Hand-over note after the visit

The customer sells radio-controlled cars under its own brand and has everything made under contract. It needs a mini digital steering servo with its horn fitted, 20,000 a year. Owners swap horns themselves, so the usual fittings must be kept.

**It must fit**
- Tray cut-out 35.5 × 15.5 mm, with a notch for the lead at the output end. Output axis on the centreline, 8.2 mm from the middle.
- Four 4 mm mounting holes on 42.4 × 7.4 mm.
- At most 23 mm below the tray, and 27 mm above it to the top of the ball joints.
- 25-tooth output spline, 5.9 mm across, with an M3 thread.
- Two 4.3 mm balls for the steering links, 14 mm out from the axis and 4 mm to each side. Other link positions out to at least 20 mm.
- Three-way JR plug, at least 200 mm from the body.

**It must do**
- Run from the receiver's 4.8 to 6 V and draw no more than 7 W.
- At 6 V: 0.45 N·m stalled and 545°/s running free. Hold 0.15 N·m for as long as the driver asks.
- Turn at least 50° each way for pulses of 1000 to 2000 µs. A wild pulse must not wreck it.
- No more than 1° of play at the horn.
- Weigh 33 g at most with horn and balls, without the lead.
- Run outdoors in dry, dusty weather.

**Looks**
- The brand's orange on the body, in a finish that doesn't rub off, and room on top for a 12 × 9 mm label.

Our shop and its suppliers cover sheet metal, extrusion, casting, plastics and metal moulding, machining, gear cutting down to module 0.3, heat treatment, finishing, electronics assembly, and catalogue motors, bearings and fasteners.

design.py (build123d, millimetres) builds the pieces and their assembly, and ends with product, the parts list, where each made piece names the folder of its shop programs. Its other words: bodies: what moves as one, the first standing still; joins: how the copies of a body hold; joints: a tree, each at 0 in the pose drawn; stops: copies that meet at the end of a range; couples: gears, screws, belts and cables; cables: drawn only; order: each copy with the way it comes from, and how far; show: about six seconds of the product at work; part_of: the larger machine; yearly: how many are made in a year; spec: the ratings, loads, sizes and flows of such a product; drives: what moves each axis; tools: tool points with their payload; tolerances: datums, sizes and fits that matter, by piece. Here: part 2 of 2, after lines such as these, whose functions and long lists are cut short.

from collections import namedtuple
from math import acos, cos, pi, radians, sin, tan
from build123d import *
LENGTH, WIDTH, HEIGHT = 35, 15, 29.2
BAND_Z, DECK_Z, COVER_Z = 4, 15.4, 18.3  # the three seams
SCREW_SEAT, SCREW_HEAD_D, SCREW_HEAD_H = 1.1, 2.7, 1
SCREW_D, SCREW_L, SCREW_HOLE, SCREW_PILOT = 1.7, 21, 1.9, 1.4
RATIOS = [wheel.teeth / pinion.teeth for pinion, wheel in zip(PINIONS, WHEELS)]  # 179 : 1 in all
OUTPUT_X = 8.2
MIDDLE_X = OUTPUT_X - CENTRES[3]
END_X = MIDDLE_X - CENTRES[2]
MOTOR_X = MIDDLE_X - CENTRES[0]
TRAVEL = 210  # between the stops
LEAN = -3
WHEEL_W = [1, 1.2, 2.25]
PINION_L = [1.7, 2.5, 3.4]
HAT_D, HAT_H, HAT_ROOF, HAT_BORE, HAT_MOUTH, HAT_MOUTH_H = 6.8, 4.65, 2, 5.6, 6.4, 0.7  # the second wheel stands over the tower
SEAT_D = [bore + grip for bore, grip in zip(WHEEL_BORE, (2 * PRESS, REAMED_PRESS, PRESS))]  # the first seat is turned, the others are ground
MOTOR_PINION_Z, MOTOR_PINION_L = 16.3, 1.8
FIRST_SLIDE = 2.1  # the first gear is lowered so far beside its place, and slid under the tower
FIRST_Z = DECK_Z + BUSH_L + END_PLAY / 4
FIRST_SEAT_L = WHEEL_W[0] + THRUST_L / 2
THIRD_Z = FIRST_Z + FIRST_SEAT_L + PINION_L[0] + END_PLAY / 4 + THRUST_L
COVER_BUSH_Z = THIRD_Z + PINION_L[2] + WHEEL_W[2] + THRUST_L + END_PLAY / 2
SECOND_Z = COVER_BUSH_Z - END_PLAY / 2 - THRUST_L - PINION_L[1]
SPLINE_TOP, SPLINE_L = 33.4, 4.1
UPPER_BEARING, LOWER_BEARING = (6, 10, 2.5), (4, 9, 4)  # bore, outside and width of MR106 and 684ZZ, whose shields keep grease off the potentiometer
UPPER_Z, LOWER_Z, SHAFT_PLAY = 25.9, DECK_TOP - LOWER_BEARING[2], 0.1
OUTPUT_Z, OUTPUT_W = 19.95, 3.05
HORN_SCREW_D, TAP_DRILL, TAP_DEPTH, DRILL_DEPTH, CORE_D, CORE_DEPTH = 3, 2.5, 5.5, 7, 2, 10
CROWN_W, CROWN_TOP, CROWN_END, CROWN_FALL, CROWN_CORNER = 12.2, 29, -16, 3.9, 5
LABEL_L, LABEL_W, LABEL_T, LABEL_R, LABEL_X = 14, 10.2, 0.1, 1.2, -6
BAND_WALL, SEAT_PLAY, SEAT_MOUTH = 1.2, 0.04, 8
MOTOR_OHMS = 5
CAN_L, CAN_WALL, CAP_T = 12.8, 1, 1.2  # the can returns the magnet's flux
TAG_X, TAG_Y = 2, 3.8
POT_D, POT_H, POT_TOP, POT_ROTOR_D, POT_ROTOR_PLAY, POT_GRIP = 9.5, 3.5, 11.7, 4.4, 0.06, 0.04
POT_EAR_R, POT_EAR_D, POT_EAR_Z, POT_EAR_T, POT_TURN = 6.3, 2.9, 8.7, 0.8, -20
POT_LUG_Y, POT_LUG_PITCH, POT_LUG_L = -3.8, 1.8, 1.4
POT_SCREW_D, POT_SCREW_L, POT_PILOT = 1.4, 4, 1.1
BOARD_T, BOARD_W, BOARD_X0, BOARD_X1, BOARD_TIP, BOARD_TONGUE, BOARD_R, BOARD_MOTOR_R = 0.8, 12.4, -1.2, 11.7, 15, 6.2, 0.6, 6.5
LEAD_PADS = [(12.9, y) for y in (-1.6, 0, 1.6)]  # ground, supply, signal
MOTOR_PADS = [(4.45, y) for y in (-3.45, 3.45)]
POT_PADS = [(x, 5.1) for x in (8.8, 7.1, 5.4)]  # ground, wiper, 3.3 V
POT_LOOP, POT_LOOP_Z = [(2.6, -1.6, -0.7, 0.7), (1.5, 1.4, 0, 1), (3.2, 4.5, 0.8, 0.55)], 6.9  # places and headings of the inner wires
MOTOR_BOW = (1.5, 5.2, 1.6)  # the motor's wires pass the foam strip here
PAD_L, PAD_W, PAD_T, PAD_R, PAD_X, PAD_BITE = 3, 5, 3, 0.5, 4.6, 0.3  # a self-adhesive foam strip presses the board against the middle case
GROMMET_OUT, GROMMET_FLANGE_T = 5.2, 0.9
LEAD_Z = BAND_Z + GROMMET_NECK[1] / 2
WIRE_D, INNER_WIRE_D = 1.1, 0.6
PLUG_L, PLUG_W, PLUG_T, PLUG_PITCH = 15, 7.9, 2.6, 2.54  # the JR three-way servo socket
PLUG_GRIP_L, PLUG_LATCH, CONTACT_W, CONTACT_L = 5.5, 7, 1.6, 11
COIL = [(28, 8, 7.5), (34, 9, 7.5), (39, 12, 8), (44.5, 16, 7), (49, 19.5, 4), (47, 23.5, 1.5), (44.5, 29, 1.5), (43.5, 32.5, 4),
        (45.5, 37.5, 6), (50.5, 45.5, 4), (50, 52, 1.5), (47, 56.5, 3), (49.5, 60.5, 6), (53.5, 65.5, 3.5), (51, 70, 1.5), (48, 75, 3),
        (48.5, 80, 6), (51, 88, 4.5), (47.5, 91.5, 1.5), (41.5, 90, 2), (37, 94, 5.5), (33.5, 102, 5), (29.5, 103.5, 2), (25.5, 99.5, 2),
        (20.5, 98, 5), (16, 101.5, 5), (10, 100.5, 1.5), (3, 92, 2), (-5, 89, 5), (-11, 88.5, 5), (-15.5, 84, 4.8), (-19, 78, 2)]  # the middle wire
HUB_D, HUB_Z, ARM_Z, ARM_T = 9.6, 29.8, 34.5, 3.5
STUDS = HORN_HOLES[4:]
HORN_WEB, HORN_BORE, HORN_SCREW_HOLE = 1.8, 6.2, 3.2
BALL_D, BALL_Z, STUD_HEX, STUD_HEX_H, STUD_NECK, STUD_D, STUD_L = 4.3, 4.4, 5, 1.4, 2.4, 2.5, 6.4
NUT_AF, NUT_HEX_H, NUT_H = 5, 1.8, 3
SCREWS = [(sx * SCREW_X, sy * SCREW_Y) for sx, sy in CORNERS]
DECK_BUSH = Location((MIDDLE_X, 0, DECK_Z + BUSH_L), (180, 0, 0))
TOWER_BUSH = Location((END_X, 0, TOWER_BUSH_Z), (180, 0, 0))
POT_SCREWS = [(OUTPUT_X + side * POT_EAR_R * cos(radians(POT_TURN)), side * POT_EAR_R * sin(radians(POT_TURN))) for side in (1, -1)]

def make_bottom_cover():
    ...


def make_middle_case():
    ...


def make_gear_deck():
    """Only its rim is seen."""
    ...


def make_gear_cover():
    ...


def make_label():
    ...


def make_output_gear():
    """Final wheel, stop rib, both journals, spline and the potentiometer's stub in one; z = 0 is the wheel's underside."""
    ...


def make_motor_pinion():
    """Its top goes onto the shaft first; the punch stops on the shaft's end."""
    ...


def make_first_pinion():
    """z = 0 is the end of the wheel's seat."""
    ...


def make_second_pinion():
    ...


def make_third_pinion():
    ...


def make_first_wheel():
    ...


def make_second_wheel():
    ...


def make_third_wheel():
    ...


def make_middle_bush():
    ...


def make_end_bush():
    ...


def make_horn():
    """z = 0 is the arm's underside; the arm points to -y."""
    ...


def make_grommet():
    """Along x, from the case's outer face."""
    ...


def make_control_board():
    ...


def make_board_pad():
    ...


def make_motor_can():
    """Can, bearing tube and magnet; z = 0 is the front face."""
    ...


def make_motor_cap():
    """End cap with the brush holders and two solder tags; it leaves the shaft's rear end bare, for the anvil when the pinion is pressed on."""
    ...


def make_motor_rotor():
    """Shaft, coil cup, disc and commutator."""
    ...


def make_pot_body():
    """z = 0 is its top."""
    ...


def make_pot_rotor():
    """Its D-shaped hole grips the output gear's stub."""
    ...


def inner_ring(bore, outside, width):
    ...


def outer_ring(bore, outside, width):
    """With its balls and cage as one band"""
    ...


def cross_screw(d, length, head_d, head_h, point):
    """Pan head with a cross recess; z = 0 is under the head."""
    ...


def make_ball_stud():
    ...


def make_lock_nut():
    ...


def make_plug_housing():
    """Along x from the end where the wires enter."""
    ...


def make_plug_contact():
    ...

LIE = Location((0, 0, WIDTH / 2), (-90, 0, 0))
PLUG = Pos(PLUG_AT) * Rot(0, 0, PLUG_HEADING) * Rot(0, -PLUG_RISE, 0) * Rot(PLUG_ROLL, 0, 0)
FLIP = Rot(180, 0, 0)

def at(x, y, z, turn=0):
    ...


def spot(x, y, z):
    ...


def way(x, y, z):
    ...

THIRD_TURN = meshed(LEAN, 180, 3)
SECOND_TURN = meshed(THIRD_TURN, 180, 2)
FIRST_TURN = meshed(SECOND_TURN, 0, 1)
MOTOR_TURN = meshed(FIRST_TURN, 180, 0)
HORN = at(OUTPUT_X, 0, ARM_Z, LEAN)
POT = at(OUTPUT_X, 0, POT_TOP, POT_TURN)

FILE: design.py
def lead_wire(k):
    """Wire k of the flat lead, from its pad through the grommet and along the coil into its contact."""
    side, (x, y) = k - 1, LEAD_PADS[k]
    start, heading = Vector(spot(LENGTH / 2 + GROMMET_OUT, 0, LEAD_Z)), Vector((PLUG * Pos(1, 0, 0)).position - PLUG.position)
    points = [start, *map(Vector, COIL), PLUG.position]
    middle = Spline(*points, tangents=[(1, 0, 0), heading])
    through = [["case", spot(x, y, BAND_Z + 0.3), way(1, side * -0.15, 0.7)]]
    through += [["case", spot(end, side * WIRE_D, LEAD_Z), [1, 0, 0]] for end in (LENGTH / 2 - BAND_WALL - GROMMET_FLANGE_T, LENGTH / 2 + GROMMET_OUT)]
    for i, point in enumerate(points[1:-1], 1):
        along = middle.tangent_at(point)
        coil_axis = points[min(i + 2, len(points) - 1)] - points[max(i - 2, 0)]
        across = [Vector(0, 0.3, -1), Vector(0, 0.8, -0.6), Vector(-0.4, 1, -0.1), Vector(-0.4, 1, 0)][i - 1] if i < 5 else coil_axis
        across = (across - along * across.dot(along)).normalized()
        through.append(["case", list(point + across * side * WIRE_D), list(along)])
    through += [["case", list((PLUG * Pos(depth, -side * PLUG_PITCH, 0)).position), list(heading)] for depth in (0, PLUG_L - CONTACT_L)]
    return through


def pot_wire(k):
    """From its lug round the well to its hole: 10 mm of slack let the board be lifted out for soldering."""
    lug, (x, y), z = POT * Pos((k - 1) * POT_LUG_PITCH, POT_LUG_Y, -POT_H - POT_LUG_L), POT_PADS[k], POT_LOOP_Z - k * INNER_WIRE_D
    loop = [["case", spot(px, py, z), way(dx, dy, 0)] for px, py, dx, dy in POT_LOOP]
    return [["case", list(lug.position), way(-1, 0.35, -0.8 if k else 0)], *loop, ["case", spot(x, y, BAND_Z), way(0.5, 0, -1)]]


def motor_wire(k):
    """From its tag in a slack bow under the board to its hole; both are soldered with the board in place."""
    side, (x, y), (bow_x, bow_y, bow_z) = 2 * k - 1, MOTOR_PADS[k], MOTOR_BOW
    return [["case", spot(MOTOR_X + TAG_X + 0.6, side * TAG_Y, DECK_Z - CAN_L - 0.7), way(1, 0, 0)], ["case", spot(bow_x, side * bow_y, bow_z), way(1, 0, 0)],
            ["case", spot(x, y, BAND_Z - BOARD_T), way(0.7, -side * 0.5, 1)]]


if __name__ == "__main__":
    case_screw = cross_screw(SCREW_D, SCREW_L, SCREW_HEAD_D, SCREW_HEAD_H, 0.4)
    pot_screw = cross_screw(POT_SCREW_D, POT_SCREW_L, 2.7, 1.16, 1.12)
    middle_bush, end_bush, ball_stud, lock_nut, contact = make_middle_bush(), make_end_bush(), make_ball_stud(), make_lock_nut(), make_plug_contact()
    assembly = Compound(children=[
        LIE * make_middle_case(),  # Middle case-1
        LIE * make_bottom_cover(),  # Bottom cover-1
        LIE * make_gear_deck(),  # Gear deck-1
        LIE * make_gear_cover(),  # Gear cover-1
        at(LABEL_X, 0, CROWN_TOP) * make_label(),  # Label-1
        *[at(x, y, SCREW_SEAT, 15) * FLIP * case_screw for x, y in SCREWS],  # Case screw
        at(MOTOR_X, 0, DECK_Z) * make_motor_can(),  # Motor can-1
        at(MOTOR_X, 0, DECK_Z) * make_motor_cap(),  # Motor cap-1
        at(MOTOR_X, 0, DECK_Z) * make_motor_rotor(),  # Motor rotor-1
        at(MOTOR_X, 0, MOTOR_PINION_Z + MOTOR_PINION_L, MOTOR_TURN) * FLIP * make_motor_pinion(),  # Motor pinion-1
        at(MIDDLE_X, 0, FIRST_Z + FIRST_SEAT_L - WHEEL_W[0], FIRST_TURN) * make_first_wheel(),  # First wheel-1
        at(MIDDLE_X, 0, FIRST_Z, FIRST_TURN) * make_first_pinion(),  # First pinion-1
        at(END_X, 0, SECOND_Z - HAT_H, SECOND_TURN) * make_second_wheel(),  # Second wheel-1
        at(END_X, 0, SECOND_Z, SECOND_TURN) * make_second_pinion(),  # Second pinion-1
        at(MIDDLE_X, 0, THIRD_Z + PINION_L[2] + WHEEL_W[2], THIRD_TURN) * FLIP * make_third_wheel(),  # Third wheel-1
        at(MIDDLE_X, 0, THIRD_Z, THIRD_TURN) * make_third_pinion(),  # Third pinion-1
        LIE * DECK_BUSH * middle_bush,  # Middle bush-1
        at(MIDDLE_X, 0, COVER_BUSH_Z) * middle_bush,  # Middle bush-2
        at(END_X, 0, COVER_BUSH_Z) * end_bush,  # End bush-1
        LIE * TOWER_BUSH * end_bush,  # End bush-2
        at(OUTPUT_X, 0, OUTPUT_Z, LEAN) * make_output_gear(),  # Output gear-1
        at(OUTPUT_X, 0, UPPER_Z) * inner_ring(*UPPER_BEARING),  # Upper inner ring-1
        at(OUTPUT_X, 0, UPPER_Z) * outer_ring(*UPPER_BEARING),  # Upper outer ring-1
        at(OUTPUT_X, 0, LOWER_Z) * inner_ring(*LOWER_BEARING),  # Lower inner ring-1
        at(OUTPUT_X, 0, LOWER_Z) * outer_ring(*LOWER_BEARING),  # Lower outer ring-1
        POT * make_pot_body(),  # Potentiometer body-1
        at(OUTPUT_X, 0, POT_TOP, POT_TURN + LEAN) * make_pot_rotor(),  # Potentiometer rotor-1
        *[at(x, y, POT_EAR_Z) * FLIP * pot_screw for x, y in POT_SCREWS],  # Potentiometer screw
        at(0, 0, BAND_Z - BOARD_T) * make_control_board(),  # Control board-1
        at(PAD_X, 0, BAND_Z - BOARD_T + PAD_BITE - PAD_T) * make_board_pad(),  # Board pad-1
        at(LENGTH / 2, 0, LEAD_Z) * make_grommet(),  # Grommet-1
        PLUG * make_plug_housing(),  # Plug housing-1
        *[PLUG * Pos(PLUG_L - 1 - CONTACT_L, side * PLUG_PITCH, 0) * contact for side in (-1, 0, 1)],  # Plug contact
        HORN * make_horn(),  # Horn-1
        at(OUTPUT_X, 0, SPLINE_TOP + HORN_WEB) * cross_screw(HORN_SCREW_D, 6, 5.6, 2.4, 0.36),  # Horn screw-1
        *[HORN * Pos(x, y, ARM_T) * ball_stud for x, y in STUDS],  # Ball stud
        HORN * Pos(*STUDS[0]) * FLIP * Rot(0, 0, 20) * lock_nut,  # Silver nut-1
        HORN * Pos(*STUDS[1]) * FLIP * Rot(0, 0, 30) * lock_nut,  # Blue nut-1
    ])

UP, DOWN = way(0, 0, 1), way(0, 0, -1)
MOTOR = f"coreless motor 12 x 14, N35SH, shaft 1 bare at the rear, 6 V, {MOTOR_OHMS} ohm, 18000 rpm, 3.15 mN m/A"
POTENTIOMETER = "servo potentiometer 9.5 mm, 5k linear, 220 deg, hollow rotor with D hole"
SOCKET = "JR servo plug, 3 ways at 2.54, keyed, 3 A"
BLACK = "#17181a plastic"


def made(folder, material, finish):
    return {"folder": folder, "material": material, "finish": finish}


def bought(name, material, finish, grams, **more):
    return {"bought": name, "material": material, "finish": finish, "grams": grams, **more}


def thread(male, d, pitch, start, end):
    return [{"male": male, "d": d, "pitch": pitch, "from": [0, 0, start], "to": [0, 0, end]}]


def hinge(name, x, z, **more):
    return {"name": name, "type": "hinge", "on": "case", "moves": name, "at": spot(x, 0, z), "axis": UP, **more}


def put(direction, travel, *copies):
    return {"put": list(copies), "from": direction, "travel": travel}


product = {
    "name": "Mini digital coreless servo with steering horn",
    "yearly": 20000,
    "pieces": {
        "Middle case": made("middle_case", "aluminium 6063-T6", "#e08a0c anodised aluminium"),
        "Bottom cover": made("bottom_cover", "PA6-GF30", BLACK),
        "Gear deck": made("gear_deck", "PBT-GF30", BLACK),
        "Gear cover": made("gear_cover", "PBT-GF30", BLACK),
        "Label": made("label", "PET", "#e09a14 plastic"),
        "Motor pinion": made("motor_pinion", "brass C360", "brass"),
        "First wheel": made("first_wheel", "brass C360", "brass"),
        "First pinion": made("first_pinion", "phosphor bronze", "bronze"),
        "Second wheel": made("second_wheel", "brass C360", "brass"),
        "Second pinion": made("second_pinion", "case-hardening steel 16MnCr5", "steel"),
        "Third wheel": made("third_wheel", "case-hardening steel 16MnCr5", "steel"),
        "Third pinion": made("third_pinion", "case-hardening steel 16MnCr5", "steel"),
        "Output gear": {**made("output_gear", "stainless steel 420", "stainless steel"), "threads": thread(False, HORN_SCREW_D, 0.5, SPLINE_TOP - OUTPUT_Z, SPLINE_TOP - OUTPUT_Z - TAP_DEPTH)},
        "Middle bush": made("middle_bush", "brass C360", "brass"),
        "End bush": made("end_bush", "brass C360", "brass"),
        "Control board": made("control_board", "FR4", "green plastic"),
        "Board pad": made("board_pad", "foam", "dark grey plastic"),
        "Grommet": made("grommet", "TPE", "black rubber"),
        "Horn": made("horn", "PA6-GF30", BLACK),
        "Case screw": bought("thread-forming screw 1.7 x 21, cross pan head", "steel", "blackened steel", 0.35, threads=thread(True, SCREW_D, -0.5, -SCREW_L + 6, -SCREW_L)),
        "Potentiometer screw": {"bought": "TAPPING 1.4x4", "finish": "zinc steel"},
        "Horn screw": {"bought": "ISO7045 M3x6", "finish": "blackened steel"},  # with a locking patch on its thread, drawn plain
        "Motor can": bought(MOTOR, "steel, nickel plated", "nickel", 7.2),
        "Motor cap": bought(MOTOR, "PBT and bronze", "black plastic", 0.4),
        "Motor rotor": bought(MOTOR, "copper and stainless steel", "copper", 1.4),
        "Upper inner ring": bought("ball bearing MR106, 6 x 10 x 2.5", "bearing steel", "steel", 0.2),
        "Upper outer ring": bought("ball bearing MR106, 6 x 10 x 2.5", "bearing steel", "steel", 0.4),
        "Lower inner ring": bought("ball bearing 684ZZ, 4 x 9 x 4", "bearing steel", "steel", 0.25),
        "Lower outer ring": bought("ball bearing 684ZZ, 4 x 9 x 4", "bearing steel", "steel", 0.7),
        "Potentiometer body": bought(POTENTIOMETER, "PBT", "dark blue plastic", 0.9),
        "Potentiometer rotor": bought(POTENTIOMETER, "PBT", "white plastic", 0.1),
        "Plug housing": bought(SOCKET, "nylon", "black plastic", 0.3),
        "Plug contact": bought(SOCKET, "phosphor bronze, gilt", "gold", 0.08),
        "Ball stud": bought("ball stud 4.3 mm, M2.5 x 6.4", "aluminium 7075", "#1f3f9a anodised aluminium", 0.3, threads=thread(True, STUD_D, 0.45, 0, -STUD_L)),
        "Silver nut": bought("low nylon-insert lock nut M2.5, aluminium, plain", "aluminium", "aluminium", 0.12, threads=thread(False, STUD_D, 0.45, 0, NUT_HEX_H)),
        "Blue nut": bought("low nylon-insert lock nut M2.5, aluminium, blue", "aluminium", "#0b6fa8 anodised aluminium", 0.12, threads=thread(False, STUD_D, 0.45, 0, NUT_HEX_H)),
    },
    "bodies": {
        "case": ["Middle case-1"],
        "output": ["Output gear-1", "Upper inner ring-1", "Lower inner ring-1", "Potentiometer rotor-1",
                   "Horn-1", "Horn screw-1", "Ball stud-1", "Ball stud-2", "Silver nut-1", "Blue nut-1"],
        "third gear": ["Third pinion-1", "Third wheel-1"],
        "second gear": ["Second pinion-1", "Second wheel-1"],
        "first gear": ["First pinion-1", "First wheel-1"],
        "rotor": ["Motor rotor-1", "Motor pinion-1"],
    },
    "joins": [
        ["Motor can-1", "Middle case-1", "glue"], ["Label-1", "Gear cover-1", "glue"], ["Board pad-1", "Control board-1", "glue"],
        ["Motor pinion-1", "Motor rotor-1", "press"],
        *[[f"{gear} pinion-1", f"{gear} wheel-1", "press"] for gear in ("First", "Second", "Third")],
        ["Gear deck-1", "Middle bush-1", "overmould"], ["Gear deck-1", "End bush-2", "overmould"],
        ["Gear cover-1", "Middle bush-2", "overmould"], ["Gear cover-1", "End bush-1", "overmould"],
        # Each bearing is pressed home by its outer ring. The shaft slips through both inner rings and is trapped by its shoulders, so no fitting force crosses the balls.
        ["Upper outer ring-1", "Gear cover-1", "press"], ["Lower outer ring-1", "Gear deck-1", "press"],
        ["Potentiometer rotor-1", "Output gear-1", "press"], ["Horn-1", "Output gear-1", "press"],
    ],
    # The output runs 210 degrees between its stops; the controller uses 104 of them, 52 each way for any pulse.
    "joints": [
        hinge("output", OUTPUT_X, UPPER_Z, range=[-TRAVEL / 2 - LEAN, TRAVEL / 2 - LEAN]),
        hinge("third gear", MIDDLE_X, THIRD_Z), hinge("second gear", END_X, SECOND_Z), hinge("first gear", MIDDLE_X, FIRST_Z), hinge("rotor", MOTOR_X, DECK_Z),
    ],
    "stops": [{"joint": "output", "at": side * TRAVEL / 2 - LEAN, "between": ["Output gear-1", "Gear deck-1"]} for side in (-1, 1)],
    "couples": [
        {"follows": "third gear", "drive": "output", "ratio": -RATIOS[3], "between": ["Third pinion-1", "Output gear-1"]},
        {"follows": "second gear", "drive": "third gear", "ratio": -RATIOS[2], "between": ["Second pinion-1", "Third wheel-1"]},
        {"follows": "first gear", "drive": "second gear", "ratio": -RATIOS[1], "between": ["First pinion-1", "Second wheel-1"]},
        {"follows": "rotor", "drive": "first gear", "ratio": -RATIOS[0], "between": ["Motor pinion-1", "First wheel-1"]},
    ],
    # At 6 V: the peak is the stall torque, a third of it is for good, and the speed holds with the greased train drawing 100 mA.
    "drives": [{"joint": "output", "by": ["Motor can-1", "Motor rotor-1"], "rated": 0.15, "peak": 0.45, "speed": 545, "brake": False}],
    "tools": [{"on": "Ball stud-1", "at": list((HORN * Pos(*STUDS[0], ARM_T + BALL_Z)).position), "payload_kg": 1}],
    # Supply: 4.8 to 6 V, at most 1.15 A, from the receiver by the red and brown wires to J1 and through chip fuse F1, 1.5 A fast; the orange wire brings the pulse to U1.
    # 3.3 V, 10 mA, from regulator U2 for controller U1 and the potentiometer.
    # Motor: bridge Q1 to Q4 (5 A; drives, coasts and brakes, with each high side locked against its low side), by two wires from J2.
    # U1 reads shunt R3 through its own amplifier: it opens the bridge above 1.15 A, and after 2 s of stall cuts the current to a third.
    # Potentiometer: three wires from J3, its wiper to U1's 12-bit input.
    # There is no brake, fan or stop button: cutting the supply stops it.
    "cables": [
        *[{"d": WIRE_D, "finish": f"{colour} plastic", "through": lead_wire(k)} for k, colour in enumerate(("#43302a", "#a81c22", "#c8702a"))],
        *[{"d": INNER_WIRE_D, "finish": f"{colour} plastic", "through": pot_wire(k)} for k, colour in enumerate(("black", "white", "red"))],
        *[{"d": INNER_WIRE_D, "finish": f"{colour} plastic", "through": motor_wire(k)} for k, colour in enumerate(("black", "red"))],
    ],
    "order": [
        *[{"group": gear.lower(), "steps": [{"put": [f"{gear} wheel-1"]}, put(side, 7, f"{gear} pinion-1")]} for gear, side in (("First", UP), ("Second", UP), ("Third", DOWN))],
        {"group": "cover", "steps": [{"put": ["Middle bush-2", "End bush-1"]}, put(UP, 14, "Gear cover-1"), put(DOWN, 12, "Upper outer ring-1", "Upper inner ring-1")]},
        # An anvil backs the motor shaft's rear end while the pinion is pressed on
        {"group": "motor", "steps": [{"put": ["Motor can-1", "Motor cap-1", "Motor rotor-1"]}, put(UP, 4, "Motor pinion-1")]},
        {"group": "horn", "steps": [{"put": ["Horn-1"]}, put(UP, 8, "Ball stud-1", "Ball stud-2"), put(DOWN, 10, "Silver nut-1", "Blue nut-1")]},
        {"put": ["Middle bush-1", "End bush-2"]},
        put(DOWN, 22, "Gear deck-1"),
        put(UP, 9, "Lower outer ring-1", "Lower inner ring-1"),
        # Bushes, journals and teeth are greased as each gear goes in
        {"put": ["@first"], "path": [[FIRST_SLIDE, 0, 0], [6 * v for v in UP]]},
        put(UP, 12, "@second"),
        put(UP, 18, "Output gear-1"),
        put(UP, 20, "@third"),
        put(UP, 18, "@cover"),
        # The spline stands on an anvil. The potentiometer comes with its wires on, centres itself on the stub, in view, and is screwed down only then.
        put(DOWN, 12, "Potentiometer body-1", "Potentiometer rotor-1"),
        put(DOWN, 12, "Potentiometer screw-1", "Potentiometer screw-2"),
        put(DOWN, 14, "Middle case-1"),
        put(DOWN, 18, "@motor"),
        # The lead, with its plug crimped on and the grommet threaded over it, is soldered to the loose board; then the potentiometer's wires, with the board held above the case.
        {"put": ["Plug housing-1", "Plug contact-1", "Plug contact-2", "Plug contact-3"], "from": [0, 0, 1], "travel": 20},
        put(DOWN, 6, "Grommet-1", "Control board-1"),
        put(DOWN, 6, "Board pad-1"),
        put(DOWN, 8, "Bottom cover-1"),
        put(DOWN, 24, *[f"Case screw-{k}" for k in (1, 2, 3, 4)]),
        put(UP, 6, "Label-1"),
        put(UP, 8, "@horn"),
        put(UP, 12, "Horn screw-1"),
    ],
    "show": [{"move": {"output": angle - LEAN}, "seconds": seconds} for angle, seconds in ((52, 0.8), (-52, 1.2), (LEAN, 1))],
    "part_of": "radio-controlled model car",
    "tolerances": {
        "Motor pinion": {"features": [{"at": [0, 0, MOTOR_PINION_L / 2], "size": "H6"}]},
        "Third pinion": {"features": [{"at": [SEAT_D[2] / 2, 0, PINION_L[2] + WHEEL_W[2] / 2], "size": "h5"}]},
        "Third wheel": {"features": [{"at": [0, 0, WHEEL_W[2] / 2], "size": "H5"}]},
    },
    "spec": {"grams": 36.5, "volts": 6, "watts": 7, "loads": [{"joint": "output", "newton_metres": 0.45}]},
}
